Subject: Cooling pad for 15.6-inch laptops

Hello,

We sell laptop bags and desk accessories. Our customers keep asking for a laptop cooling pad: a flat stand with lit fans that lies under the machine and blows room air at its underside. We expect to sell 100,000 a year. It should cost us no more than €9 ex works, or we can't put it on the shelf at €25.

It must carry 15.6-inch machines, about 380 mm wide and up to 5 kg. They may hang over each side by up to 15 mm. The hot spot differs from model to model, so spread the air over the underside: at least 15 litres a second in all, blowing freely. People will also lean a hand on the middle of the empty pad, say 100 N, and that must not break it.

It travels in the laptop bag, so keep it within 400 x 280 x 30 mm when packed, and under 700 g. On the desk it should tilt the laptop 4 to 8 degrees towards the user. Changing from packed to tilted should take one finger, 10 N at most. It must not open by itself in the bag, or drop when someone pushes the laptop away across the desk.

Power comes from one USB-A port on the laptop, within the 500 mA that USB 2.0 allows. We will pack our stock cable, which has a standard USB-A plug (12.0 x 4.5 mm) at each end. Customers are short of ports, so please give back the one you take. They should be able to change the speed, and switch off, without lifting the laptop. We want a blue glow while it runs.

Reckon with eight hours a day for three years, indoors, with household dust. No finger may get through the top to the blades.

Kind regards

The designer's answer:

**What 500 mA and 30 mm allow**

Two limits shape everything: 2.5 W from the port and 30 mm of packed height. The air has to be spread, so I first settle how many fans share that power.

One 200 mm fan would fit in the plan and move enough air. But the top would then span 200 mm without support, and a plate's sag under a point load grows with the square of the span. Against an 83 mm opening that is about six times the sag. Small fans are better, because their frames can hold up the top between them.

I take 80 mm rotors, three in front and two behind. The whole pad draws 2.4 W at full speed, so each fan's share is 2.4 / 5 / 5 = 0.096 A. A sixth would bring it to 0.58 A, over the port's limit. I estimate 4 l/s per fan at about 1,430 rpm, of which the finger guard underneath could cost a seventh. Four fans would then give 4 x 4 x 6 / 7 = 13.7 l/s, under the 15 asked for. Five give 17. Two fans at the rear also leave a lane 32 mm wide between them, where the front fans' leads run back to the control board.

The height adds up from below: 3.5 mm of foot pad, 2 mm floor, 2 mm gap, 17.5 mm fan frame and 0.5 mm top, which is 25.5 mm. A common 25 mm thick bought fan would make 31 mm even if it sat right on the floor.

The body is 360 mm wide, so a 380 mm laptop overhangs by 10 mm a side. The front edge curves down by about 7 mm for the wrists.

**A top that breathes and carries**

The top is 0.5 mm mild steel with 2.8 mm hexagonal holes on a 4 mm pitch. That is (2.8 / 4)² = 49% open, and no finger passes. A moulded grille with such holes would need some 6,000 small cores in its tool; steel is perforated straight from coil. The sheet weighs about 0.355 x 0.248 x 0.0005 x 7,850 x 0.51 = 0.18 kg. At 1 mm it would weigh twice that and take the pad from 610 g to 790 g, over the limit.

Its edge is turned down and stands on a ledge inside the tray's rim. Eight tabs pass through the ledge and are folded over underneath, which saves eight screws and keeps the top clean. Inside, the sheet lies on the five fan rings, on ribs and on four posts.

**The hand in the middle**

The tray is one ABS moulding that serves as the chassis. The feet are furthest apart when the pad is packed, 288 mm on average, so a 100 N hand in the middle gives 100 x 288 / 4 = 7,200 N·mm. Between the two rows of grilles the floor is a strip only 20 mm wide and 2 mm thick. Alone it would see 540 MPa. So I run two ribs across the pad in the lane between the fan rows, 1.5 mm thick at the foot and 19.5 mm high, tied to each other so that they don't buckle. The front fans' leads cross them in notches 2 mm deep. At that weakest section ribs and strip together see about 31 MPa, where ABS yields near 40.

**Legs that weight holds open**

Even for 4 degrees a fixed wedge would need nearly 14 mm more at the rear, far over 30 mm packed. So two ABS legs fold into pockets in the tray.

The question is where they stop. A leg that stops square to the tray gives 6.6 degrees of tilt, but its foot is then only about 6 mm behind the pivot, measured along the desk. Pushing the pad away with 0.17 of the load on the leg would fold it. I let the legs swing to 110 degrees. The tilt drops to 5.4 degrees, but the foot stands 16.2 mm behind a pivot that is 29.7 mm up, and the push has to reach 16.2 / 29.7 = 0.55 of the load. The laptop's weight presses each leg against the pocket's sloping end wall.

At 5.4 degrees the laptop needs a friction coefficient of only 0.1 to stay put, so the pad has no lip at the front.

**Half a million fans a year**

Five finished fans, even at €1 each, would take more than half of the €9. At 500,000 a year, tools for our own fan make sense.

The motor is the simplest that starts reliably: a four-pole ring magnet in the hub, a four-pole stator with two windings, and a Hall latch that switches between them. Each winding is 50 ohm, so at 4.7 V even a stalled fan draws only 94 mA, plus its lights. The magnet's middle sits 0.85 mm above the stator's, so magnetic pull holds the rotor down on its thrust washer. A galvanised steel sleeve round the magnet closes its field.

The bearing is an oiled bronze bush, 2 x 5 x 7 mm, sealed underneath by a film. Ball bearings would last longer, but need two per fan, ten per pad; the cost aim decides for the bush. The shaft is hardened stainless steel.

The impeller is blue translucent SAN, lit by four LEDs on the driver board beneath it. The frame is PBT with 30% glass. It holds the bearing true to the ring, so the blades can run with a gap of only 1.2 mm. Its ring reaches up to the steel top.

**The port given back**

Two USB-A sockets are wired pin to pin, so either takes the cable and the other offers the port again. Between the fans and the supply sits a series transistor, set between 3.5 and 4.7 V by a bought potentiometer with a switch. A capacitor on the control board makes the fans start at 3.5 V and lets them pass 4 V only after two seconds, when they are turning. An ABS thumbwheel on it stands out of the rear wall, where a finger finds it with the laptop in place. Neither board is drawn complete: the sockets, LEDs, Hall latches, transistor and capacitor aren't in the model yet.

**Processes and bought parts**

At 100,000 a year the shaped plastic pieces are injection moulded. The tray needs one slide, for the port windows. The impeller is moulded round its shaft and the bobbin round its steel stack, which saves two fits. The laminations come from a compound die, the shaft from a header before hardening and grinding. Badge, pads, seals and retaining washers are cut from sheet on steel-rule dies. Bushes, magnets, wire, pins, connectors, potentiometer and screws are bought.

**Order of assembly**

Each fan is built first: stator with its driver board, bush into frame, stator over the tube, rotor in from above, retaining washer and seal from below. The legs snap into the tray. The control board slides its sockets into their windows, then the fans go over their grilles, each on two pegs and two screws. The leads are laid and plugged in, and the fans are run while everything is still open. Then the top goes on and its tabs are folded. Badge and foot pads come last.

**Check against the brief**

- Packed size: met, about 360 x 253 x 25.5 mm. Mass: met, 610 g.
- Laptop width: met, 10 mm overhang a side.
- 5 kg laptop and 100 N hand: to be tested. I estimate 1 mm and 3.4 mm of sag.
- Air: to be tested, estimated at 17 l/s with the legs out. Without the extra ring in each grille slot it would be 20, and 20 x 6 / 7 = 17. Folded, the floor is 3.5 mm off the desk and I expect about half.
- Tilt: met, 5.4 degrees.
- Opening force and staying shut: to be tested. I estimate 2 to 2.5 N at the tip, easy for a finger but a light hold for a bag. If the legs open there, their 1 mm bumps must grow; the 10 N allowed leaves room for that.
- Pushing the laptop away: holds by the sum above up to 0.55 of the leg's load; to be tested on grippy desks.
- 500 mA: not shown yet. I reckon 2.4 / 5 = 0.48 A when running, only 4% under the limit, and the spread of the windings can use that up. The current must be measured over a batch; if any pad exceeds the limit, the 4.7 V has to come down. If the fans got 4.7 V at once, plugging the pad in with the wheel at full would take 0.57 A for about a second. The slow start is meant to prevent that: at 3.5 V the fans draw 5 x 3.5 / 50 = 0.35 A, plus 0.1 A for the lights, and even at 4 V fans that stood still would bring it only to 5 x 4 / 50 + 0.1 = 0.5 A. That leaves nothing to spare, so the start must be measured too, and slowed further if need be.
- Port given back: data pass pin to pin, to be tested at full USB 2.0 speed through the stock cable; missed for power on a 500 mA port. Power is shared, so a 500 mA port leaves almost nothing at full speed and a 900 mA port about 0.4 A. The second socket has no limiter of its own and relies on the laptop's. A question for the buyer: may a mouse on a 500 mA port need the fans turned down or off first?
- Stock cable, speed and off switch, blue glow: provided for, but not shown. The 12.0 x 4.5 mm plug has windows of 15.2 x 8 mm and the wheel stands out by about 2 mm; the sockets, transistor and LEDs must still be drawn.
- Fingers through the top: met. Underneath, plain slots would be up to 10.5 mm wide, so a small finger could enter there when the pad is lifted. Each slot therefore has another ring, 1.5 mm wide, along its middle: (10.5 - 1.5) / 2 = 4.5 mm keeps a child's finger out. That costs about a seventh of the grilles' opening, so the air must be tested with it.
- Three years at eight hours a day is 8,760 hours: to be tested, with dust. The folded tabs mean that the user can't take the top off to clean the fans. That stays open: if dust chokes them within the three years, the top must be held by screws instead.
- €9: not costed. Our own fans, plain bushes, folded tabs and the single tray moulding serve it, but the cost must be worked out before tools are ordered.

Before the pad is released, the buyer must have answered the question about the mouse. If the fans may not be turned down for it, they need a smaller share of the port's current. That still has to be worked out, and the model that follows doesn't have it.

design.py (build123d, millimetres) builds the pieces and their assembly, and ends with product, the parts list, where each made piece names the folder of its shop programs. Its other words: bodies: what moves as one, the first standing still; joins: how the copies of a body hold; joints: a tree, each at 0 in the pose drawn; holds_by: the pair that keeps a setting, or hand, or load; lifted: off the floor for this move; flexible: thin and springy; stops: copies that meet at the end of a range; followers: pushed along until they touch; cables: drawn only; order: each copy with the way it comes from, and how far; show: about six seconds of the product at work; set: formed after fitting; limbs: a latch, tab or flap that bends as part of its piece; carries: the load of its use; yearly: how many are made in a year; spec: the ratings, loads, sizes and flows of such a product. Part 1 of 2:

FILE: design.py
"""Laptop cooling pad: a moulded tray, a perforated steel top, five lit fans, two folding legs and a USB speed control."""
import math
from functools import cache

from build123d import *
from build123d import SkipClean


# Body; z = 0 is the underside of the tray's floor
WIDTH, DEPTH, CORNER, BAND, RIM, RIM_EDGE = 360, 250, 16, 5, 2.1, 0.6
TOP, RIM_TOP, WALL, DRAFT, PLAY, ROOT = 22, 21.5, 2, 1, 0.2, 0.5
SOFFIT = RIM_TOP - BAND
LEDGE = SOFFIT + WALL
CURVE_Y, CURVE_R = -97.5, 55  # the front curves down from here
SWELL, SWELL_R = 3, 170  # bulge of the rear edge, over the ports
DISH_W, DISH_D, DISH_Y, DISH_R, DISH_SLOPE, DISH_BLEND = 320, 206, 3, 12, 30, 4
BAY_W, BAY_FROM = 100, 95
RIB, FRONT_RIB_X, REAR_RIB_X, RIB_INSET, RIB_RAMP, RIB_LOW = 1.5, 51.5, 11, 8, (78, 92), 4.5
BEAM_FRONT, BEAM_REAR, TIES = -2, 4, (0, 32, 76, 102)  # two ribs across, tied to each other, carry a hand that leans on the middle
POST, POST_BORE, POSTS = 6.5, 3.5, [(FRONT_RIB_X, -60), (REAR_RIB_X, 50)]  # mirrored
BOSS, BOSS_TOP, BOSS_FLOOR, PILOT, SCREW_HOLE, REST, PEG, PEG_H = 5, 7, 1.4, 1.7, 2.7, 3.5, 2.3, 2.5  # for 2.2 mm tapping screws
GRILLE_RINGS, GRILLE_SPOKES, SPOKE, COLLAR = [(17, 21.25), (22.75, 27), (29, 33.5), (35, 39.5)], 12, 2.4, 1.7  # slots too narrow for a child's finger
HOOK_Y, HOOK_L, HOOK_W, HOOK_Z, HOOK_T = 80, 8, 6, 5.5, 1.5  # wire clip
WIRE, RUN_Y, RIB_NOTCH = 1, -5, 2  # the front leads run along RUN_Y, and cross the ribs in open notches
PAD_L, PAD_W, PAD_T, PAD_SEAT, FRONT_PAD, REAR_PAD = 28, 8, 4, 0.5, (136, -92), (152, 76)

# Mesh and badge
MESH_INSET, MESH_EDGE = 2.4, 1.5  # the turned edge has no holes
PITCH, HOLE = 4, 2.8
ROW = PITCH * math.sqrt(3) / 2
SHEET, TAB_W, TAB_FOLD, LONG_TABS, SIDE_TABS = 0.5, 10, 4, (-90, 90), (-55, 75)
BED, TAB_Z = TOP - SHEET, SOFFIT + SHEET + PLAY
BADGE_L, BADGE_W, BADGE_R, BADGE_T, BADGE_AT = 44, 16, 2.5, 0.8, (132, 88)
SEAT_SLOPE, SEAT_BAND = 20, 2.7  # the badge lies flush in a sunk seat, whose sloping band has no holes

# Legs
LEG_T, TEETH, TOOTH_PITCH, TOOTH_RISE, TOOTH_DEPTH = 7, 4, 2.1, 1.8, 0.6
LEG_L, LEG_W, LEG_OPEN, PIVOT = 34, 30, 110, (127, 86, 9)
ARM_L, ARM_T, ARM_H, ARM_SLOT, PIN, PIN_L, PIN_LEAD, KNUCKLE, KNUCKLE_T, NAIL_HOLD = 25.5, 2.2, 6.2, 2.5, 3.6, 2.4, 1.8, 3.3, 2.4, 4
BUMP_Y, BUMP, BUMP_R, POCKET_L, GUSSETS, GUSSET_PITCH = -8, 1, 1.6, 48, 4, 4.5
BUMP_X = LEG_W / 2 + BUMP - BUMP_R

# Fans; z = 0 is the frame's underside
ROTOR, BLADES, FRONT_FAN_X, FRONT_FAN_Y, REAR_FAN_X, REAR_FAN_Y = 80, 11, 103, -50, 59, 49
BLADE_SWEEP = [(13, 0), (26, 9), (41, 26)]  # degrees at each radius
BLADE_Z, BLADE_H, BLADE_T, BLADE_SPAN, CAMBER = 6.3, 7.8, 1.6, 25, 0.7  # the span in degrees
FAN_HOLES, FAN_Z, EAR = 71.5, 4, 8  # holes on the 71.5 square of 80 mm fans
THROAT, RING, BASE, STRUT, STRUTS, KEY, KEY_AT = ROTOR + 2.4, 1.6, 26, 3, 4, 1.6, (-10, 0)
CHANNEL, CHANNEL_H, SHELF_FROM, NOTCH = 3.6, 1, 18, 1.8  # the leads run under a shelf in one strut; the notch in the ring squeezes them
HUB, HUB_WALL, HUB_Z, HUB_TOP, HUB_BOSS = 27.8, 1.2, 6.1, 14.5, 4.6
MAGNET, MAGNET_BORE, MAGNET_H, SLEEVE_T, SEAM, GLUE = 24, 22, 7, 0.5, 0.5, 0.1
SHAFT, SHAFT_PLAY, SHAFT_Z, POINT, GROOVE, GROOVE_Z, GROOVE_W = 2, 0.04, 0.8, 0.3, 1.6, 1.6, 0.5
BEARING, BEARING_L, BEARING_Z, TUBE, GRIP, CRUSH_RIBS, CRUSH_R = 5, 7, 3.2, 7.6, 0.07, 6, 0.3  # the ribs grip the bearing
SHOULDER_BORE, SHOULDER_Z, RECESS, DRIVER_SEAT = 3, 2.2, 6, 9.4
THRUST, THRUST_BORE, THRUST_T, RETAINER, RETAINER_BORE, RETAINER_T, RETAINER_GAP, SEAL, SEAL_T = 5, 2.2, 0.3, 4.6, 1.65, 0.3, 0.5, 14, 0.2
STATOR, YOKE, POLES, POLE, SHOE, SLOT, PARK, PLATE, PLATES, STACK_Z = 21, 10.6, 4, 2.6, 1.2, 1.6, 0.3, 0.5, 5, 7.7
SKIN, CHEEK, COIL, COIL_FROM, COIL_TO, LUG, LUG_H, WRAP, WRAP_H = 0.7, 1, 1.2, 6, 8.4, 2.4, 2.6, 1.4, 1
TERMINAL, TERMINAL_L, TERMINAL_R, TERMINAL_ANGLES, LUG_BORE, TERMINAL_HOLE = 0.64, 6.5, 7, (45, 135, 225), 0.82, 1  # square pins, whose corners bite into the lugs
DRIVER, DRIVER_BORE, DRIVER_T, DRIVER_Z, LEAD_X, LEAD_Y, LEAD_HOLE = 35, 8.2, 0.8, 3, 1.2, 15.4, 0.8
FAN_H, FLANGE, ROOF, TUBE_TOP, STACK_H = BED - FAN_Z, BOSS_TOP - FAN_Z, HUB_TOP - HUB_WALL, BEARING_Z + BEARING_L, PLATES * PLATE
LEAN = math.tan(math.radians(0.75))  # draft of the fans' walls
STACK_MID, SHAFT_L, SLEEVE = STACK_Z + STACK_H / 2, ROOF - SHAFT_Z, MAGNET + GLUE + 2 * SLEEVE_T

# Control board, placed by its plan position in the tray
BOARD_X, BOARD_FROM, BOARD_TO, BOARD_T = (-28, 43), 96, 122, 1.6
BOARD_SCREWS, BOARD_RESTS = [(-23.5, 117.5), (39.5, 101.5)], [(-23.5, 101.5), (0, 104.5), (22.5, 119)]
USB_X, USB_MOUTH, USB_W, USB_H = 10, 127.5, 15.2, 8  # two USB-A sockets (plug 12.0 x 4.5), for the laptop's cable and a device
WHEEL, WHEEL_T, WHEEL_WEB, WHEEL_FLUTES, FLUTE, WHEEL_AT, WHEEL_TURN = 22, 3, 1.7, 40, 1.1, (33, 116), 270
POT, POT_H, STUB, STUB_FLATS, STUB_GAP, WHEEL_SCREW, WHEEL_SCREW_L = 11, 2.5, 4, 2.8, 0.4, 2, 3
POT_PINS, POT_PIN, TAIL = [(2.5 * k, -7) for k in range(-2, 3)], 0.9, 3
HEADERS, HEADER_Y, HEADER_PITCH, HEADER_PIN, HEADER_PIN_L, HEADER_HOLE = (-14, -7, 0, 7, 14), 99, 2, 0.6, 8.4, 0.75  # one for each fan
HEADER_W, HEADER_T, HEADER_H, HEADER_OFFSET, SHROUD, PLUG_H, MATED = 5.9, 4.5, 6, 0.55, 0.6, 6.85, 8  # two-pin JST PH header and plug
BOARD_TOP = BOSS_TOP + BOARD_T
WHEEL_Z = BOARD_TOP + POT_H + STUB_GAP

# Fans in the order of their headers on the board
FAN_CENTRES = [(-REAR_FAN_X, REAR_FAN_Y), (-FRONT_FAN_X, FRONT_FAN_Y), (0, FRONT_FAN_Y), (FRONT_FAN_X, FRONT_FAN_Y), (REAR_FAN_X, REAR_FAN_Y)]
FANS = [Pos(x, y, FAN_Z) for x, y in FAN_CENTRES]
FAN_SCREWS = [(s * FAN_HOLES / 2, s * FAN_HOLES / 2) for s in (-1, 1)]
SCREWS = [*((x + u, y + v) for x, y in FAN_CENTRES for u, v in FAN_SCREWS), *BOARD_SCREWS]
PEGS = [(x + u, y - v) for x, y in FAN_CENTRES for u, v in FAN_SCREWS]
LEGS = [Pos(s * PIVOT[0], *PIVOT[1:]) for s in (-1, 1)]
PADS = [Pos(s * x, y) * Rot(Z=turn) for (x, y), turn in ((FRONT_PAD, 0), (REAR_PAD, 90)) for s in (-1, 1)]
TABS = [*(Rot(Z=turn) * Pos(x, MESH_INSET - DEPTH / 2) for turn in (0, 180) for x in LONG_TABS),
        *(Pos(s * (WIDTH / 2 - MESH_INSET), y) * Rot(Z=90 * s) for s in (-1, 1) for y in SIDE_TABS)]
LEG_TEETH = [(-LEG_L + (k + along) * TOOTH_PITCH, LEG_T / 2 - (TEETH - 1 - k) * TOOTH_RISE - down)
             for k in range(TEETH) for along, down in ((0.1, 0), (0.5, 0), (0.8, TOOTH_DEPTH))][:-2]
ON_Z = (Align.CENTER, Align.CENTER, Align.MIN)


def polar(radius, angle):
    return radius * math.cos(math.radians(angle)), radius * math.sin(math.radians(angle))


TERMINALS = [polar(TERMINAL_R, angle) for angle in TERMINAL_ANGLES]


def level_edges(body, z):
    return body.edges().filter_by_position(Axis.Z, z - 0.01, z + 0.01)


@cache
def outline(inset):
    """The pad in plan, so far inside the rim."""
    with BuildSketch() as plan:
        with Locations((0, DEPTH / 2 + SWELL - SWELL_R)):
            Circle(SWELL_R - inset)
        split(bisect_by=Plane.XZ, keep=Keep.BOTTOM)
        RectangleRounded(WIDTH - 2 * inset, DEPTH - 2 * inset, CORNER - inset)
        fillet([v for v in plan.vertices() if 1 < abs(v.X) < BAY_W / 2], SWELL_R + inset)
    return plan.sketch


@cache
def under(level, radius=CURVE_R):
    """All below a surface that is flat at this level and curves down at the front."""
    with BuildPart() as below:
        with BuildSketch(Plane.YZ):
            with Locations((CURVE_Y - radius, level)):
                Rectangle(2 * DEPTH, 2 * radius, align=(Align.MIN, Align.MAX))
            fillet(vertices().group_by(Axis.Y)[-1].sort_by(Axis.X)[0], radius)
        extrude(amount=WIDTH, both=True)
    return below.part


def cap(inset, level, radius, edge, taper=0):
    """The outline up to the curved top, with its edge rounded."""
    with BuildPart() as body:
        extrude(outline(inset), amount=TOP + 1, taper=taper)
        add(under(level, radius), mode=Mode.INTERSECT)
        fillet([e for e in body.edges() if e.bounding_box().min.Z > 1 and abs(e.center().Y - CURVE_Y) > 0.01], edge)
    return body.part


@cache
def dish(inset):
    """The belly of the tray and its port bay, so far inside their skin."""
    with BuildPart() as bay:
        extrude(Pos(Z=SOFFIT) * outline(inset + SOFFIT * math.tan(math.radians(DRAFT))), amount=inset - SOFFIT, taper=DRAFT)
        extrude(Pos(Z=SOFFIT) * outline(inset + SOFFIT * math.tan(math.radians(DRAFT))), amount=WALL + 1, taper=-DRAFT)
        with BuildSketch(Plane.XY.offset(inset)), Locations((0, BAY_FROM)):
            Rectangle(BAY_W - 2 * inset, DEPTH, align=(Align.CENTER, Align.MIN))
        extrude(amount=TOP, taper=-3 * DRAFT, mode=Mode.INTERSECT)
    with BuildPart() as body:
        side = inset * math.tan(math.radians(45 - DISH_SLOPE / 2))
        with BuildSketch(Plane.XY.offset(inset)), Locations((0, DISH_Y)):
            RectangleRounded(DISH_W - 2 * side, DISH_D - 2 * side, DISH_R - side)
        extrude(amount=LEDGE + 1 - inset, taper=-DISH_SLOPE)
        fillet(body.edges().group_by(Axis.Z)[0], DISH_BLEND - inset)
        add(bay.part)
    return body.part


def pocket(grow):
    """The room for a folded leg, about its pivot; the rear wall is the stop."""
    lean = math.radians(LEG_OPEN - 90)
    with BuildPart() as room:
        for z in (-PIVOT[2], LEG_T / 2 + grow):
            rear = (LEG_T / 2 + grow) / math.cos(lean) - z * math.tan(lean)
            with BuildSketch(Plane.XY.offset(z)), Locations((0, rear)):
                Rectangle(LEG_W + 2 * (PLAY + grow - z * math.tan(math.radians(DRAFT))), POCKET_L + 2 * grow - z, align=(Align.CENTER, Align.MAX))
        loft()
    return room.part


def leg_room():
    """The pocket less the gussets that take the knuckle's thrust, with a groove for each bump to hold the leg open."""
    y, z = polar(BUMP_Y, LEG_OPEN)
    with BuildPart() as room:
        with BuildSketch(Plane.YZ):
            Polygon((-2, 0.5), (-2, 4), (-9.5, 4), (-5, 0.5), align=None)
            Circle(KNUCKLE + PLAY, mode=Mode.SUBTRACT)
        gusset = extrude(amount=RIB / 2, both=True, mode=Mode.PRIVATE)
        add(pocket(0))
        with GridLocations(GUSSET_PITCH, 1, GUSSETS, 1):
            add(gusset, mode=Mode.SUBTRACT)
        with Locations((-BUMP_X, y, -PIVOT[2]), (BUMP_X, y, -PIVOT[2])):
            Cone(BUMP_R + 0.15, BUMP_R + 0.05, PIVOT[2] + z + BUMP_R, align=ON_Z)
    return room.part


def leg_notches():
    """A cradle for each pin, and a notch for each bump to hold the leg folded. They lean into the pocket, where the mould's halves shut."""
    with BuildPart() as notches:
        with BuildSketch(Plane.YZ.offset(LEG_W / 2 + PIN_L + 2 * PLAY)):
            for y, r in ((0, PIN / 2 + PLAY), (BUMP_Y, BUMP_R)):
                with Locations((y, 0)):
                    Circle(r)
                    Polygon((-r, 0), (r, 0), (r + 2 * PLAY, LEG_T), (-r - 2 * PLAY, LEG_T), align=None)
        extrude(amount=-2 * PIN_L)
        split(bisect_by=Plane.YZ.rotated((0, -4 * DRAFT, 0)).offset(LEG_W / 2))
        mirror(about=Plane.YZ)
    return notches.part


def tab_seats(length, level):
    """The room of each tab, so far inward and up to this level."""
    with BuildPart() as seats:
        with BuildSketch(), Locations(TABS), Locations((0, -2 * PLAY)):
            Rectangle(TAB_W + 2, length + 1, align=(Align.CENTER, Align.MIN))
        extrude(amount=TOP)
        add(under(level), mode=Mode.INTERSECT)
    return seats.part


def ports():
    """Windows for the sockets and the thumbwheel."""
    with BuildPart() as windows:
        with BuildSketch(Plane.XZ.offset(-BOARD_TO + WALL)):
            with Locations([(s * USB_X, BOARD_TOP + USB_H / 2 - 2 * PLAY) for s in (-1, 1)]):
                RectangleRounded(USB_W, USB_H, ROOT)
            with Locations((WHEEL_AT[0], WHEEL_Z + WHEEL_T / 2)):
                RectangleRounded(WHEEL - 2, WHEEL_T + 1, ROOT)
        extrude(amount=-WHEEL)
    return windows.part


def clip_window():
    """The opening under the wire clip."""
    with BuildPart() as window:
        with BuildSketch(Plane.XY.offset(HOOK_Z)), Locations((PLAY, HOOK_Y)):
            Rectangle(HOOK_L + 2 * PLAY, HOOK_W + 2 * PLAY)
        extrude(amount=-HOOK_Z - 1, taper=-3 * DRAFT)
    return window.part


def badge_seat(depth):
    """The hollow for the badge, so far under the mesh's face."""
    grow = PLAY + depth * math.tan(math.radians(SEAT_SLOPE / 2))
    with BuildPart() as seat:
        with BuildSketch(Plane.XY.offset(TOP - BADGE_T - depth)), Locations(BADGE_AT):
            RectangleRounded(BADGE_L + 2 * grow, BADGE_W + 2 * grow, BADGE_R + grow)
        extrude(amount=2 * BADGE_T, taper=SEAT_SLOPE - 90)
    return seat.part


def fittings():
    """What stands on the floor: ribs and cored posts that carry the mesh, a collar round each grille, and the bosses."""
    floor = Plane.XY.offset(WALL)
    posts = [(s * x, y) for x, y in POSTS for s in (-1, 1)]
    with BuildPart() as body:
        Box(WIDTH, DEPTH + 4 * SWELL, WALL, align=ON_Z)
        with BuildSketch(mode=Mode.PRIVATE) as ribs:
            with Locations((0, BEAM_FRONT), (0, BEAM_REAR)):
                Rectangle(WIDTH - 2 * RIB_INSET, RIB)
            for x, start, end in ((REAR_RIB_X, BEAM_FRONT, DEPTH / 2 + SWELL), (FRONT_RIB_X, RIB_INSET - DEPTH / 2, BEAM_REAR),
                                  (PIVOT[0], BEAM_FRONT, DEPTH / 2 - RIB_INSET), *((x, BEAM_FRONT, BEAM_REAR) for x in TIES)):
                with Locations([(u, (start + end) / 2) for u in {-x, x}]):
                    Rectangle(RIB, end - start)
            fillet([v for v in vertices() if BEAM_FRONT - RIB < v.Y < BEAM_REAR + RIB and abs(v.X) < DISH_W / 2], 2 * ROOT)
        extrude(floor * Face(ribs.face().outer_wire()), amount=BED - WALL, dir=(0, 0, 1), taper=DRAFT / 2)
        extrude([floor * Face(cell) for cell in ribs.face().inner_wires()], amount=TOP, dir=(0, 0, 1), taper=-DRAFT / 2, mode=Mode.SUBTRACT)
        for plane, x, count, reach in ((Plane.XZ, 0, 6, BEAM_REAR + RIB), (Plane.YZ, RUN_Y, 2, FRONT_RIB_X + RIB)):  # each notch is as wide as its leads
            with BuildSketch(plane), Locations((x, BED)):
                RectangleRounded(count * WIRE + PLAY, 2 * RIB_NOTCH, 2 * ROOT)
            extrude(amount=reach, both=True, mode=Mode.SUBTRACT)
        with BuildSketch(Plane.YZ):  # the rear ribs slope down under the board
            Polygon((RIB_RAMP[0], TOP), (RIB_RAMP[1], RIB_LOW), (DEPTH, RIB_LOW), (DEPTH, TOP), align=None)
        extrude(amount=BAY_W / 2, both=True, mode=Mode.SUBTRACT)
        with BuildSketch(floor), Locations(posts):
            Circle(POST / 2)
        extrude(amount=BED - WALL, taper=DRAFT / 2)
        with BuildSketch(floor), Locations(FAN_CENTRES):
            Circle(THROAT / 2 + RIB)
            Circle(THROAT / 2, mode=Mode.SUBTRACT)
        extrude(amount=COLLAR)
        # each fan stands on two screws and two pegs, the board on two screws and three rests
        with BuildSketch(floor):
            with Locations(SCREWS):
                Circle(BOSS / 2)
            with Locations(*PEGS, *BOARD_RESTS):
                Circle(REST / 2)
        extrude(amount=BOSS_TOP - WALL, taper=DRAFT)
        fillet(level_edges(body, WALL), ROOT)
        with BuildSketch(Plane.XY.offset(BOSS_TOP)), Locations(PEGS):
            Circle(PEG / 2)
        extrude(amount=PEG_H, taper=2 * DRAFT)
        with BuildSketch(floor), Locations(posts):
            Circle(POST_BORE / 2)
        extrude(amount=TOP, taper=-DRAFT / 2, mode=Mode.SUBTRACT)
        add(under(BED, CURVE_R - 10) - badge_seat(SHEET + PLAY), mode=Mode.INTERSECT)
        add(under(SOFFIT + WALL / 2) - dish(WALL / 2), mode=Mode.SUBTRACT)
    return body.part


def make_tray():
    with BuildSketch() as grille:
        for inner, outer in reversed(GRILLE_RINGS):
            Circle(outer)
            Circle(inner, mode=Mode.SUBTRACT)
        with PolarLocations(ROTOR / 4, GRILLE_SPOKES):
            Rectangle(ROTOR / 2, SPOKE, mode=Mode.SUBTRACT)
        fillet(grille.vertices(), 2 * ROOT)
    with BuildPart() as tray:
        # rim, ledge and belly
        add(cap(0, RIM_TOP, CURVE_R, RIM_EDGE, DRAFT))
        add(under(SOFFIT), mode=Mode.SUBTRACT)
        add(dish(0) & under(LEDGE))
        add(extrude(outline(RIM), amount=TOP, taper=-DRAFT / 2, mode=Mode.PRIVATE) - under(LEDGE), mode=Mode.SUBTRACT)
        add(dish(WALL), mode=Mode.SUBTRACT)
        add(ports(), mode=Mode.SUBTRACT)
        # a slot for each tab, and a recess that keeps its folded end from the fingers
        add([tab_seats(SHEET, TOP), tab_seats(TAB_FOLD, TAB_Z)], mode=Mode.SUBTRACT)
        add(fittings())
        with Locations([(x, y, BOSS_TOP) for x, y in SCREWS]):
            Hole(PILOT / 2, BOSS_TOP - BOSS_FLOOR)
        with BuildSketch(), Locations(FAN_CENTRES):
            add(grille.sketch)
        extrude(amount=WALL, mode=Mode.SUBTRACT)
        # leg pockets
        with Locations(LEGS):
            add(pocket(WALL))
            add(leg_room(), mode=Mode.SUBTRACT)
            add(leg_notches(), mode=Mode.SUBTRACT)
        # wire clip
        with BuildSketch(Plane.XY.offset(WALL)), Locations((-WALL / 2, HOOK_Y)):
            Rectangle(HOOK_L + WALL, HOOK_W)
        extrude(amount=HOOK_Z + HOOK_T - WALL, taper=DRAFT)
        add(clip_window(), mode=Mode.SUBTRACT)
        # seats of the foot pads
        with BuildSketch(), Locations(PADS):
            SlotOverall(PAD_L + 2 * PLAY, PAD_W + 2 * PLAY)
        extrude(amount=PAD_SEAT, mode=Mode.SUBTRACT)
    return tray.part


def mesh_runs():
    """Each unbroken run of holes: its row, counted from the start of the front curve, and the x of its holes."""
    radius, flat = CURVE_R - SHEET / 2, CORNER - MESH_INSET - MESH_EDGE
    runs, reach = [], DEPTH / 2 - CORNER + flat
    for k in range(-int(radius * math.asin((reach + CURVE_Y) / radius) / ROW), int((reach + SWELL - CURVE_Y) / ROW)):
        far = CURVE_Y + (radius * math.sin(k * ROW / radius) if k < 0 else (k + 1) * ROW)
        if far > reach:  # in the swell
            half = math.sqrt((SWELL_R - CORNER + flat) ** 2 - (far - DEPTH / 2 - SWELL + SWELL_R) ** 2)
        else:
            half = WIDTH / 2 - CORNER + math.sqrt(flat ** 2 - max(abs(far) - DEPTH / 2 + CORNER, 0) ** 2)
        count = int(2 * half / PITCH)
        count -= (count + k) % 2
        row = [(i - (count - 1) / 2) * PITCH for i in range(count)]
        if abs(far - ROW / 2 - BADGE_AT[1]) < (BADGE_W + ROW) / 2 + SEAT_BAND:
            runs += [(k, [x for x in row if s * (x - BADGE_AT[0]) > (BADGE_L + PITCH) / 2 + SEAT_BAND]) for s in (-1, 1)]
        else:
            runs.append((k, row))
    return [(k, run) for k, run in runs if run]

@cache
def mesh_strip(count, curved, perforated):
    """The sheet that one run takes up; without its holes it is drawn thicker, to cut its room."""
    with BuildPart() as strip:
        with BuildSketch(Plane.XZ), Locations((0, CURVE_R - SHEET / 2)):
            Rectangle(count * PITCH, SHEET if perforated else 2 * SHEET)
        if curved:
            angle = math.degrees(ROW / (CURVE_R - SHEET / 2))
            add(Rot(X=-angle / 2) * revolve(axis=Axis.X, revolution_arc=angle, mode=Mode.PRIVATE))
        else:
            extrude(amount=ROW / 2, dir=(0, 1, 0), both=True)
    if not perforated:
        return strip.solid()
    with BuildPart() as punch:
        with BuildSketch(Plane.XY.offset(CURVE_R - WALL)):
            RegularPolygon(HOLE / 2, 6, major_radius=False, rotation=30)
        extrude(amount=2 * WALL)
    with SkipClean():
        return strip.solid().cut(*(Pos((i - (count - 1) / 2) * PITCH) * punch.solid() for i in range(count))).solid()


def mesh_form(depth):
    """All that lies under the mesh's face, or so much deeper."""
    return cap(MESH_INSET + depth, TOP - depth, CURVE_R - depth, MESH_EDGE - depth) - badge_seat(depth)

def mesh_shell(folded=True):
    """The top without its holes: a turned edge that stands on the ledge, and tabs that fold under it."""
    with BuildPart() as tabs:
        with BuildSketch(), Locations(TABS):
            Rectangle(TAB_W, SHEET, align=(Align.CENTER, Align.MIN))
        extrude(amount=LEDGE)
        if folded:
            with BuildSketch(), Locations(TABS):
                Rectangle(TAB_W, TAB_FOLD, align=(Align.CENTER, Align.MIN))
            add(extrude(amount=LEDGE, mode=Mode.PRIVATE) & under(TAB_Z))
        add(under(TAB_Z - (SHEET if folded else TAB_FOLD)), mode=Mode.SUBTRACT)
        add(under(LEDGE + 1), mode=Mode.INTERSECT)
    with BuildPart() as shell:
        add(mesh_form(0))
        add(mesh_form(SHEET), mode=Mode.SUBTRACT)
        add(under(LEDGE), mode=Mode.SUBTRACT)
        split(bisect_by=Plane.XY.offset(shell.part.bounding_box().min.Z + SHEET / 2))  # the front edge is trimmed square
        add(tabs.part)
    return shell.part


def make_mesh(folded=True):
    rooms, strips = [], []
    for k, run in mesh_runs():
        along = (k + 0.5) * ROW
        row = Rot(X=-math.degrees(along / (CURVE_R - SHEET / 2))) if k < 0 else Pos(Y=along)
        place = Pos((run[0] + run[-1]) / 2, CURVE_Y, TOP - CURVE_R) * row
        rooms.append(place * mesh_strip(len(run), k < 0, False))
        strips.append(place * mesh_strip(len(run), k < 0, True))
    with BuildPart() as border:
        add(mesh_shell(folded))
        add(rooms, mode=Mode.SUBTRACT)
    with SkipClean():  # each strip keeps its own faces
        return Solid.fuse(*border.solids(), *strips, glue=True)


def make_badge():
    with BuildPart() as badge:
        with BuildSketch():
            RectangleRounded(BADGE_L, BADGE_W, BADGE_R)
        extrude(amount=BADGE_T)
    return badge.part


def make_foot_pad():
    with BuildPart() as pad:
        with BuildSketch():
            SlotOverall(PAD_L, PAD_W)
        extrude(amount=PAD_T)
    return pad.part


def make_leg():
    """Folded, about its pivot: a channel with a toothed foot, between two springy arms that carry the pins and the bumps."""
    half, tip, heel = LEG_T / 2, LEG_TEETH[0][0], -ARM_L - WALL
    inner = LEG_W - 4 * ARM_T - 2 * ARM_SLOT
    with BuildPart() as leg:
        with BuildSketch(Plane.YZ):
            Polygon((tip, -half), (-WALL, -half), (0, -KNUCKLE), (0, KNUCKLE), (-WALL, half), *reversed(LEG_TEETH), align=None)
            Circle(KNUCKLE)
        extrude(amount=LEG_W, both=True)
        with BuildSketch():
            Rectangle(LEG_W, 3 * LEG_L)
        extrude(amount=LEG_T, both=True, taper=DRAFT, mode=Mode.INTERSECT)
        with BuildSketch(), Locations((0, -ARM_L)), GridLocations(LEG_W - 2 * ARM_T - ARM_SLOT, 1, 2, 1):
            RectangleRounded(ARM_SLOT, LEG_L, 2 * ROOT, align=(Align.CENTER, Align.MIN))
        extrude(amount=LEG_T, both=True, taper=-DRAFT, mode=Mode.SUBTRACT)
        with Locations((0, 2 * WALL - ARM_L)), GridLocations(LEG_W, 1, 2, 1), Locations((0, 0, -ARM_H), (0, 0, ARM_H)):  # the arms stay clear of the stops
            Box(2 * ARM_T + ARM_SLOT, LEG_L, ARM_H, align=(Align.CENTER, Align.MIN, Align.CENTER), mode=Mode.SUBTRACT)
        with BuildSketch(Plane.XY.offset(WALL - half)), Locations((0, -ARM_L)):
            RectangleRounded(inner, ARM_L + KNUCKLE - KNUCKLE_T, ROOT, align=(Align.CENTER, Align.MIN))
        extrude(amount=LEG_T, taper=-DRAFT, mode=Mode.SUBTRACT)
        with BuildSketch(Plane.YZ):  # a hold for the fingernail, behind the teeth
            Polygon((heel - NAIL_HOLD, -half), (heel, -half), (heel - PLAY, -ROOT), align=None)
        extrude(amount=LEG_W / 2 - ARM_T, both=True, mode=Mode.SUBTRACT)
        with BuildPart(mode=Mode.PRIVATE) as pin:  # its lead-in is on the side that enters the pocket first
            with BuildSketch(Plane.YZ.offset(LEG_W / 2 - ROOT)):
                Circle(PIN / 2)
            extrude(amount=PIN_L + ROOT)
            split(bisect_by=Plane((LEG_W / 2 + PIN_L, PIN / 2 - PIN_LEAD, 0), z_dir=(-PIN_LEAD, PLAY - PIN_L, 0)))
        add([pin.part, pin.part.mirror(Plane.YZ)])
        with Locations((-BUMP_X, BUMP_Y), (BUMP_X, BUMP_Y)):
            Sphere(BUMP_R)
    return leg.part


def turned(*points):
    """A round body about z, from its section as (radius, z)."""
    with BuildPart() as body:
        with BuildSketch(Plane.XZ):
            Polygon(*points, align=None)
        revolve()
    return body.part


def make_ring(outer, bore, height, gap=0):
    """A washer, bush or sleeve; a gap splits it on its +x side."""
    with BuildPart() as ring:
        with BuildSketch():
            Circle(outer / 2)
            Circle(bore / 2, mode=Mode.SUBTRACT)
            if gap:
                Rectangle(outer, gap, align=(Align.MIN, Align.CENTER), mode=Mode.SUBTRACT)
        extrude(amount=height)
    return ring.part


def make_fan_frame():
    throat, bore, spigot, neck = THROAT / 2, (BEARING + PLAY / 2) / 2, (TUBE - GLUE) / 2, (DRIVER_BORE - PLAY) / 2
    with BuildPart() as frame:
        # struts, and ears on the diagonals
        with BuildSketch():
            with PolarLocations(BASE / 2 - WALL, STRUTS):
                Rectangle(throat + RING / 2 - BASE / 2 + WALL, STRUT, align=(Align.MIN, Align.CENTER))
            with Locations((0, BASE / 2 - WALL)):
                Rectangle(CHANNEL + 2 * RING, throat + RING / 2 - BASE / 2 + WALL, align=(Align.CENTER, Align.MIN))
        extrude(amount=WALL)
        with BuildSketch(Plane.XY.offset(FLANGE)):
            for turn in (45, 135):
                SlotCenterToCenter(FAN_HOLES * math.sqrt(2), EAR, rotation=turn)
            Circle(throat + RING / 2, mode=Mode.SUBTRACT)
            with GridLocations(FAN_HOLES, FAN_HOLES, 2, 2):
                Circle(SCREW_HOLE / 2, mode=Mode.SUBTRACT)
        extrude(amount=WALL)
        # ring
        add(turned((throat, 0), (throat + RING, 0), (throat + RING, FLANGE), (throat + RING - (FAN_H - FLANGE) * LEAN, FAN_H),
                   (throat + (FAN_H - WALL) * LEAN, FAN_H), (throat, WALL)))
        # base and bearing tube, with steps for the driver board and the stator
        add(turned((SEAL / 2 + PLAY, 0), (BASE / 2, 0), (BASE / 2, WALL), (DRIVER_SEAT / 2, WALL), (DRIVER_SEAT / 2, DRIVER_Z), (neck + (STACK_Z - DRIVER_Z) * LEAN, DRIVER_Z),
                   (neck, STACK_Z), (spigot, STACK_Z), (spigot, TUBE_TOP), (bore + ROOT / 2, TUBE_TOP), (bore, TUBE_TOP - ROOT), (bore, BEARING_Z), (SHOULDER_BORE / 2, BEARING_Z),
                   (SHOULDER_BORE / 2, SHOULDER_Z), (RECESS / 2, SHOULDER_Z), (RECESS / 2, SEAL_T), (SEAL / 2 + PLAY, SEAL_T)))
        with BuildSketch(Plane.XY.offset(BEARING_Z)), PolarLocations((BEARING - GRIP) / 2 + CRUSH_R, CRUSH_RIBS, start_angle=30):
            Circle(CRUSH_R)
        extrude(amount=BEARING_L - ROOT - PLAY)
        with BuildSketch(Plane.XY.offset(WALL)), Locations(KEY_AT):
            Circle(KEY / 2)
        extrude(amount=PEG_H, taper=DRAFT)
        # the leads' way
        with BuildSketch():
            with Locations((0, BASE / 2)):
                Rectangle(CHANNEL, throat - WALL - BASE / 2, align=(Align.CENTER, Align.MIN))
            with Locations((0, throat)):
                Rectangle(NOTCH, 3 * WALL)
        extrude(amount=CHANNEL_H, mode=Mode.SUBTRACT)
        with BuildSketch(), Locations((0, BASE / 2)):
            Rectangle(CHANNEL, SHELF_FROM - BASE / 2, align=(Align.CENTER, Align.MIN))
        extrude(amount=WALL, mode=Mode.SUBTRACT)
    return frame.part


def blade_body(land=0):
    """A blade, lofted from hub to tip. With a land: the room under it, which reaches so far past its edges and widens downward."""
    with BuildPart() as body:
        for radius, angle in BLADE_SWEEP:
            half = radius * math.tan(math.radians(BLADE_SPAN / 2)) + land
            camber = [(half, 0), (0, (BLADE_H - BLADE_T) / 2 - CAMBER), (-half, BLADE_H - BLADE_T)]
            lower, middle, upper = ([(u, BLADE_Z + z + lift) for u, z in camber] for lift in (0, BLADE_T / 2, BLADE_T))
            with BuildSketch(Plane(polar(radius, angle), x_dir=polar(1, angle + 90), z_dir=polar(1, angle))):
                with BuildLine():
                    if land:
                        Spline(middle)
                        Polyline(middle[0], (half + PLAY, HUB_Z - 1), (-half - ROOT, HUB_Z - 1), middle[-1])
                    else:
                        Spline(lower)
                        Spline(upper)
                        Line(lower[0], upper[0])
                        Line(lower[-1], upper[-1])
                make_face()
        loft()
    return body.part


def make_impeller():
    """It turns anticlockwise, seen from above, and blows upward."""
    hub, bore, thrust_face = HUB / 2, (SLEEVE + GLUE) / 2, TUBE_TOP + THRUST_T
    blade = blade_body() & turned((0, 0), (ROTOR / 2, 0), (ROTOR / 2, HUB_TOP), (0, HUB_TOP))
    relief = blade_body(PLAY / 4) - turned((0, 0), (hub - HUB_TOP * LEAN, 0), (hub, HUB_TOP), (0, HUB_TOP))  # under the blades the hub's draft is reversed
    with BuildPart() as impeller:
        add(turned((0, ROOF), (SHAFT / 2, ROOF), (SHAFT / 2, thrust_face), (HUB_BOSS / 2, thrust_face), (HUB_BOSS / 2, ROOF), (bore, ROOF),
                   (bore + MAGNET_H * LEAN, HUB_Z), (hub + (HUB_TOP - HUB_Z) * LEAN, HUB_Z), (hub, HUB_TOP), (0, HUB_TOP)))
        fillet(level_edges(impeller, HUB_TOP), ROOT / 2)
        with PolarLocations(0, BLADES):
            add(relief, mode=Mode.SUBTRACT)
            add(blade)
    return impeller.part


def make_shaft():
    """The journal runs in the sleeve bearing; the end above it is knurled."""
    journal, groove, hub = (SHAFT - SHAFT_PLAY) / 2, GROOVE_Z - SHAFT_Z, TUBE_TOP + THRUST_T - SHAFT_Z
    return turned((0, 0), (SHAFT / 2 - POINT, 0), (journal, ROOT), (journal, groove), (GROOVE / 2, groove), (GROOVE / 2, groove + GROOVE_W),
                  (journal, groove + GROOVE_W), (journal, hub), (SHAFT / 2, hub), (SHAFT / 2, SHAFT_L), (0, SHAFT_L))


def make_magnet_sleeve():
    return make_ring(SLEEVE, SLEEVE - 2 * SLEEVE_T, MAGNET_H, SEAM)


def make_retaining_washer():
    return make_ring(RETAINER, RETAINER_BORE, RETAINER_T, RETAINER_GAP)


def make_bearing_seal():
    with BuildPart() as seal:
        Cylinder(SEAL / 2, SEAL_T, align=ON_Z)
    return seal.part


def make_lamination(height=PLATE):
    """Four poles. Each shoe falls away on one side, which parks the rotor off dead centre."""
    with BuildSketch() as shoes:
        Circle(STATOR / 2)
        Circle(STATOR / 2 - SHOE, mode=Mode.SUBTRACT)
        for turn in (45, 135):
            Rectangle(2 * STATOR, SLOT, rotation=turn, mode=Mode.SUBTRACT)
    with BuildSketch() as pole:
        add(shoes.faces().sort_by(Axis.X)[-1])
        with Locations((0, 1.5 * PARK)):
            Circle(STATOR / 2, mode=Mode.INTERSECT)
        Rectangle(STATOR / 2 - SHOE / 2, POLE, align=(Align.MIN, Align.CENTER))
    with BuildPart() as plate:
        with BuildSketch():
            Circle(YOKE / 2)
            with PolarLocations(0, POLES):
                add(pole.sketch)
            fillet([v for v in vertices() if math.hypot(v.X, v.Y) < STATOR / 2 - SHOE + 0.01 or abs(abs(v.X) - abs(v.Y)) < SLOT], PLATE / 2)
            Circle(TUBE / 2, mode=Mode.SUBTRACT)
        extrude(amount=height)
    return plate.part


def make_bobbin():
    """Moulded over the stack, about its middle: a ring, a sleeve and an outer cheek on each pole, and a lug for each terminal pin."""
    core = STACK_H + 2 * SKIN
    with BuildPart() as bobbin:
        with BuildSketch():
            Circle(COIL_FROM)
            Circle(COIL_FROM - CHEEK, mode=Mode.SUBTRACT)
        extrude(amount=core / 2 + CHEEK, both=True)
        with PolarLocations(COIL_FROM - CHEEK / 2, POLES):
            Box(COIL_TO - COIL_FROM + CHEEK, POLE + 2 * SKIN, core, align=(Align.MIN, Align.CENTER, Align.CENTER))
        with PolarLocations(COIL_TO + CHEEK / 2 + 0.05, POLES):
            Box(CHEEK, POLE + 2 * SKIN + 2 * CHEEK, core + 2 * CHEEK)
        with BuildSketch():
            for angle in TERMINAL_ANGLES:
                with Locations(polar(TERMINAL_R - PLAY, angle)):
                    SlotCenterToCenter(2 * PLAY, LUG, rotation=angle)
            with Locations(TERMINALS):
                Circle(LUG_BORE / 2, mode=Mode.SUBTRACT)
        extrude(amount=-LUG_H)
        add(Pos(Z=-STACK_H / 2) * make_lamination(STACK_H), mode=Mode.SUBTRACT)
    return bobbin.part


def make_winding():
    """Two wires wound together on all four poles; they cross from pole to pole underneath, and their ends are wrapped round the pins."""
    with BuildPart() as coil:
        with BuildSketch(Plane.YZ.offset(COIL_FROM)):
            RectangleRounded(POLE + 2 * (SKIN + COIL), STACK_H + 2 * (SKIN + COIL), COIL)
            Rectangle(POLE + 2 * SKIN, STACK_H + 2 * SKIN, mode=Mode.SUBTRACT)
        extrude(amount=COIL_TO - COIL_FROM)
    with BuildPart() as winding:
        with PolarLocations(0, POLES):
            add(coil.part)
        with BuildSketch(Plane.XZ), Locations((TERMINAL_R, -LUG_H - PLAY)):
            Rectangle(PLAY, PLAY)
        revolve(revolution_arc=270)
        with Locations([(x, y, -LUG_H - WRAP_H) for x, y in TERMINALS]):
            Cylinder(WRAP / 2, WRAP_H, align=ON_Z)
            Box(TERMINAL, TERMINAL, WRAP_H, align=ON_Z, mode=Mode.SUBTRACT)
    return winding.part


def make_terminal_pin():
    with BuildPart() as pin:
        Box(TERMINAL, TERMINAL, TERMINAL_L, align=ON_Z)
    return pin.part


def make_driver_board():
    with BuildPart() as board:
        with BuildSketch():
            Circle(DRIVER / 2)
            for d, places in ((DRIVER_BORE, [(0, 0)]), (KEY + 2 * PLAY, [KEY_AT]), (TERMINAL_HOLE, TERMINALS), (LEAD_HOLE, [(-LEAD_X, LEAD_Y), (LEAD_X, LEAD_Y)])):
                with Locations(places):
                    Circle(d / 2, mode=Mode.SUBTRACT)
        extrude(amount=DRIVER_T)
    return board.part


def make_control_board():
    with BuildPart() as board:
        with BuildSketch():
            with Locations((BOARD_X[0], BOARD_FROM)):
                Rectangle(BOARD_X[1] - BOARD_X[0], BOARD_TO - BOARD_FROM, align=(Align.MIN, Align.MIN))
            with Locations(BOARD_SCREWS):
                Circle(SCREW_HOLE / 2, mode=Mode.SUBTRACT)
            with Locations(WHEEL_AT), Locations(POT_PINS):
                Circle((POT_PIN + PLAY) / 2, mode=Mode.SUBTRACT)
            with Locations([(x, HEADER_Y) for x in HEADERS]), GridLocations(HEADER_PITCH, 1, 2, 1):
                Circle(HEADER_HOLE / 2, mode=Mode.SUBTRACT)
        extrude(amount=BOARD_T)
    return board.part


def make_potentiometer():
    with BuildPart() as body:
        Cylinder(POT / 2, POT_H, align=ON_Z)
        Box(POT + 1, 1 - POT_PINS[0][1], POT_H / 2, align=(Align.CENTER, Align.MAX, Align.MIN))
        with BuildSketch(), Locations(POT_PINS):
            Circle(POT_PIN / 2)
        extrude(amount=-TAIL)
        with Locations((0, 0, ROOT)):
            Cylinder((STUB + 0.06) / 2, POT_H, align=ON_Z, mode=Mode.SUBTRACT)
    return body.part


def stub_section(play):
    with BuildSketch() as section:
        Circle((STUB + play) / 2)
        Rectangle(STUB_FLATS + play, 2 * STUB, mode=Mode.INTERSECT)
    return section.sketch


def make_potentiometer_rotor():
    """z = 0 is the collar that the thumbwheel sits on."""
    with BuildPart() as rotor:
        add(turned((0, 0), (0, ROOT - POT_H - STUB_GAP), (STUB / 2, ROOT - POT_H - STUB_GAP), (STUB / 2, PLAY / 2 - STUB_GAP), (STUB, PLAY / 2 - STUB_GAP), (STUB, 0)))
        extrude(stub_section(0), amount=WHEEL_WEB - PLAY)
        with Locations((0, 0, WHEEL_WEB)):
            Hole(WHEEL_SCREW / 2, WHEEL_SCREW_L + 0.7)
    return rotor.part


def make_thumbwheel():
    with BuildPart() as wheel:
        with BuildSketch():
            Circle(WHEEL / 2)
            with PolarLocations(WHEEL / 2 + PLAY, WHEEL_FLUTES, start_angle=180 / WHEEL_FLUTES):
                Circle(FLUTE / 2, mode=Mode.SUBTRACT)
            add(stub_section(PLAY / 2), mode=Mode.SUBTRACT)
        extrude(amount=WHEEL_T)
        with BuildSketch(Plane.XY.offset(WHEEL_WEB)):
            Circle(WHEEL / 2 - WALL)
        extrude(amount=WHEEL_T, taper=-3 * DRAFT, mode=Mode.SUBTRACT)
    return wheel.part


def make_fan_plug():
    with BuildPart() as plug:
        with Locations((0, HEADER_OFFSET, MATED - PLUG_H)):
            Box(HEADER_W - 2 * SHROUD, HEADER_T - 2 * SHROUD, PLUG_H, align=ON_Z)
        with GridLocations(HEADER_PITCH, 1, 2, 1):
            Cylinder(HEADER_PIN / 2, HEADER_H, align=ON_Z, mode=Mode.SUBTRACT)
    return plug.part


def make_fan_header():
    with BuildPart() as header:
        with Locations((0, HEADER_OFFSET)):
            Box(HEADER_W, HEADER_T, HEADER_H, align=ON_Z)
        with Locations((0, HEADER_OFFSET, MATED - PLUG_H)):
            Box(HEADER_W - 2 * SHROUD, HEADER_T - 2 * SHROUD, PLUG_H, align=ON_Z, mode=Mode.SUBTRACT)
        with BuildSketch(Plane.XY.offset(-TAIL)), GridLocations(HEADER_PITCH, 1, 2, 1):
            Circle(HEADER_PIN / 2)
        extrude(amount=HEADER_PIN_L)
    return header.part


def make_screw(d, length, head, head_h, point):
    """Pan head with a cross recess; point: the tip's diameter and length."""
    with BuildPart() as screw:
        add(turned((0, -length), (point[0] / 2, -length), (d / 2, point[1] - length), (d / 2, 0), (head / 2, 0), (head / 2, head_h / 2), (head / 3, head_h), (0, head_h)))
        with BuildSketch(Plane.XY.offset(head_h)):
            Rectangle(d, d / 4)
            Rectangle(d / 4, d)
        extrude(amount=-head_h / 2, mode=Mode.SUBTRACT)
    return screw.part


# The pad stands on the front edge of its front pads and on the last tooth of each leg, with its front toward -x.
TOE = Vector(0, FRONT_PAD[1] - PAD_W / 2, PAD_SEAT - PAD_T)
HEEL = (LEGS[0] * Rot(X=LEG_OPEN) * Pos(0, *LEG_TEETH[0])).position - Vector(-PIVOT[0], 0, 0) - TOE
TILT = Rot(Z=-90) * Rot(X=math.degrees(math.atan2(-HEEL.Z, HEEL.Y)))
POSE = Pos(Z=-(TILT * Pos(TOE)).position.Z) * TILT
ON_FANS = [POSE * fan for fan in FANS]
ON_LEGS = [POSE * leg * Rot(X=LEG_OPEN) for leg in LEGS]
ON_HEADERS = [POSE * Pos(x, HEADER_Y, BOARD_TOP) for x in HEADERS]

if __name__ == "__main__":
    leg, foot_pad, fan_frame, impeller, shaft = make_leg(), make_foot_pad(), make_fan_frame(), make_impeller(), make_shaft()
    lamination, bobbin, winding, terminal_pin, driver_board = make_lamination(), make_bobbin(), make_winding(), make_terminal_pin(), make_driver_board()
    magnet_sleeve, retaining_washer, bearing_seal, header, plug = make_magnet_sleeve(), make_retaining_washer(), make_bearing_seal(), make_fan_header(), make_fan_plug()
    magnet, bearing, thrust_washer = make_ring(MAGNET, MAGNET_BORE, MAGNET_H), make_ring(BEARING, SHAFT, BEARING_L), make_ring(THRUST, THRUST_BORE, THRUST_T)
    screw = make_screw(2.2, 6.5, 4.2, 1.8, (0.4, 1.8))
    assembly = Compound(children=[
        POSE * make_tray(),  # Tray-1
        POSE * make_mesh(),  # Mesh-1
        POSE * Pos(*BADGE_AT, TOP - BADGE_T) * make_badge(),  # Badge-1
        *[place * leg for place in ON_LEGS],  # Leg
        *[POSE * place * Pos(Z=PAD_SEAT - PAD_T) * foot_pad for place in PADS],  # Foot pad
        *[fan * fan_frame for fan in ON_FANS],  # Fan frame
        *[fan * Pos(Z=BEARING_Z) * bearing for fan in ON_FANS],  # Sleeve bearing
        *[fan * Pos(Z=STACK_Z + k * PLATE) * lamination for fan in ON_FANS for k in range(PLATES)],  # Lamination
        *[fan * Pos(Z=STACK_MID) * bobbin for fan in ON_FANS],  # Bobbin
        *[fan * Pos(Z=STACK_MID) * winding for fan in ON_FANS],  # Winding
        *[fan * Pos(x, y, STACK_MID - TERMINAL_L) * terminal_pin for fan in ON_FANS for x, y in TERMINALS],  # Terminal pin
        *[fan * Pos(Z=DRIVER_Z) * driver_board for fan in ON_FANS],  # Driver board
        *[fan * Pos(Z=TUBE_TOP) * thrust_washer for fan in ON_FANS],  # Thrust washer
        *[fan * impeller for fan in ON_FANS],  # Impeller
        *[fan * Pos(Z=SHAFT_Z) * shaft for fan in ON_FANS],  # Shaft
        *[fan * Pos(Z=ROOF - MAGNET_H) * magnet_sleeve for fan in ON_FANS],  # Magnet sleeve
        *[fan * Pos(Z=ROOF - MAGNET_H) * magnet for fan in ON_FANS],  # Ring magnet
        *[fan * Pos(Z=GROOVE_Z) * retaining_washer for fan in ON_FANS],  # Retaining washer
        *[fan * bearing_seal for fan in ON_FANS],  # Bearing seal
        POSE * Pos(Z=BOSS_TOP) * make_control_board(),  # Control board-1
        POSE * Pos(*WHEEL_AT, BOARD_TOP) * make_potentiometer(),  # Potentiometer-1
        POSE * Pos(*WHEEL_AT, WHEEL_Z) * make_potentiometer_rotor(),  # Potentiometer rotor-1
        POSE * Pos(*WHEEL_AT, WHEEL_Z) * make_thumbwheel(),  # Thumbwheel-1
        POSE * Pos(*WHEEL_AT, WHEEL_Z + WHEEL_WEB) * make_screw(WHEEL_SCREW, WHEEL_SCREW_L, 4, 1.6, (1.5, 0.25)),  # Wheel screw-1
        *[place * header for place in ON_HEADERS],  # Fan header
        *[place * plug for place in ON_HEADERS],  # Fan plug
        *[POSE * Pos(x, y, BOARD_TOP if (x, y) in BOARD_SCREWS else BOSS_TOP + WALL) * screw for x, y in SCREWS],  # Screw
    ])


def at(*point):
    return list((POSE * Pos(*point)).position)


def way(*direction):
    return list((TILT * Pos(*direction)).position)


UP, DOWN, REAR, RIGHT = way(0, 0, 1), way(0, 0, -1), way(0, 1, 0), way(1, 0, 0)
NUMBERS = range(1, len(FANS) + 1)


def copies(piece, n, count):
    """The copies of a piece that fan n has so many of."""
    return [f"{piece}-{(n - 1) * count + k + 1}" for k in range(count)]


def put(*names, side=UP, travel=30):
    return {"put": list(names), "from": side, "travel": travel}


def lead(n, side):
    """One wire of fan n, from its driver board to its plug; side 1 is plus and -1 minus."""
    (x, y), pin, offset = FAN_CENTRES[n - 1], HEADERS[n - 1] + side * HEADER_PITCH / 2, side * WIRE / 2
    low, high, plug, inward = FAN_Z + CHANNEL_H / 2, BED - RIB_NOTCH / 2, BOARD_TOP + MATED, (x < 0) - (x > 0)
    across, lane = way(inward, 0, 0), offset - 2 * WIRE * inward
    stops = [(x + side * LEAD_X, y + LEAD_Y, FAN_Z + DRIVER_Z, DOWN), (x + offset, y + SHELF_FROM, low, REAR), (x + offset, y + THROAT / 2 + RING, low, REAR)]
    if y > 0:
        stops += [(x + 8 * inward, BOARD_FROM - 2 - offset * inward, low + 2, across), (pin - 6 * inward, HEADER_Y - 2 - offset * inward, plug + 3, across)]
    else:
        run = RUN_Y - offset * inward
        if inward:
            stops += [(x + 3 * inward, run, low + 1, across), *((u, run, high, across) for u in (-inward * (FRONT_RIB_X + RIB), lane - 2 * inward))]
        else:
            stops += [(lane, run, z, UP) for z in (low + 2, high - 2)]
        stops += [(lane, BEAM_FRONT - RIB / 2, high, REAR), (lane, BEAM_REAR + RIB, high, REAR), (lane, HOOK_Y - HOOK_W, HOOK_Z - WALL, REAR),
                  (lane, HOOK_Y + HOOK_W, HOOK_Z - WALL, REAR), (pin, HEADER_Y - 6, plug, UP), (pin, HEADER_Y - 3, plug + 3, REAR)]
    return {"d": WIRE, "finish": "black plastic", "through": [["frame", at(*stop[:3]), stop[3]] for stop in [*stops, (pin, HEADER_Y, plug, DOWN)]]}


def fan_joins(n):
    plates, pins = copies("Lamination", n, PLATES), copies("Terminal pin", n, len(TERMINALS))
    pairs = [("Sleeve bearing", "Fan frame", "press"), ("Bearing seal", "Fan frame", "glue"), ("Winding", "Bobbin", "linked"), ("Impeller", "Shaft", "overmould"),
             ("Magnet sleeve", "Impeller", "glue"), ("Ring magnet", "Magnet sleeve", "glue"), ("Retaining washer", "Shaft", "snap"), ("Fan plug", "Fan header", "press")]
    return [*([f"{a}-{n}", f"{b}-{n}", how] for a, b, how in pairs), [f"Fan header-{n}", "Control board-1", "solder"],
            *([f"{piece}-{n}", plate, how] for plate in plates for piece, how in (("Bobbin", "overmould"), ("Fan frame", "glue"))),
            *([pin, f"{piece}-{n}", how] for pin in pins for piece, how in (("Bobbin", "press"), ("Winding", "solder"), ("Driver board", "solder")))]


def fan_steps(n):
    first, *plates = copies("Lamination", n, PLATES)
    return {"group": f"fan {n}", "steps": [
        {"group": f"stator {n}", "steps": [{"put": [first]}, *map(put, plates), put(f"Bobbin-{n}"), put(*copies("Terminal pin", n, len(TERMINALS)), side=DOWN),
                                           {"put": [f"Winding-{n}"], "in_place": "wound"}, put(f"Driver board-{n}", side=DOWN)]},
        {"group": f"rotor {n}", "steps": [{"put": [f"Shaft-{n}"]}, put(f"Impeller-{n}"), put(f"Magnet sleeve-{n}", side=DOWN), put(f"Ring magnet-{n}", side=DOWN)]},
        {"put": [f"Fan frame-{n}"]}, put(f"Sleeve bearing-{n}"), put(f"@stator {n}"), put(f"Thrust washer-{n}"), put(f"@rotor {n}"),
        put(f"Retaining washer-{n}", side=DOWN), put(f"Bearing seal-{n}", side=DOWN)]}


ARMS = [(f"{side} arm of leg {n}", f"Leg-{n}", place, s) for n, place in enumerate(ON_LEGS, 1) for side, s in (("left", -1), ("right", 1))]
BLACK, POT_NAME = "#3a3943 plastic", "thumbwheel potentiometer 10k with switch 5 V 1 A"
product = {
    "name": "Five-fan laptop cooling pad",
    "yearly": 100000,
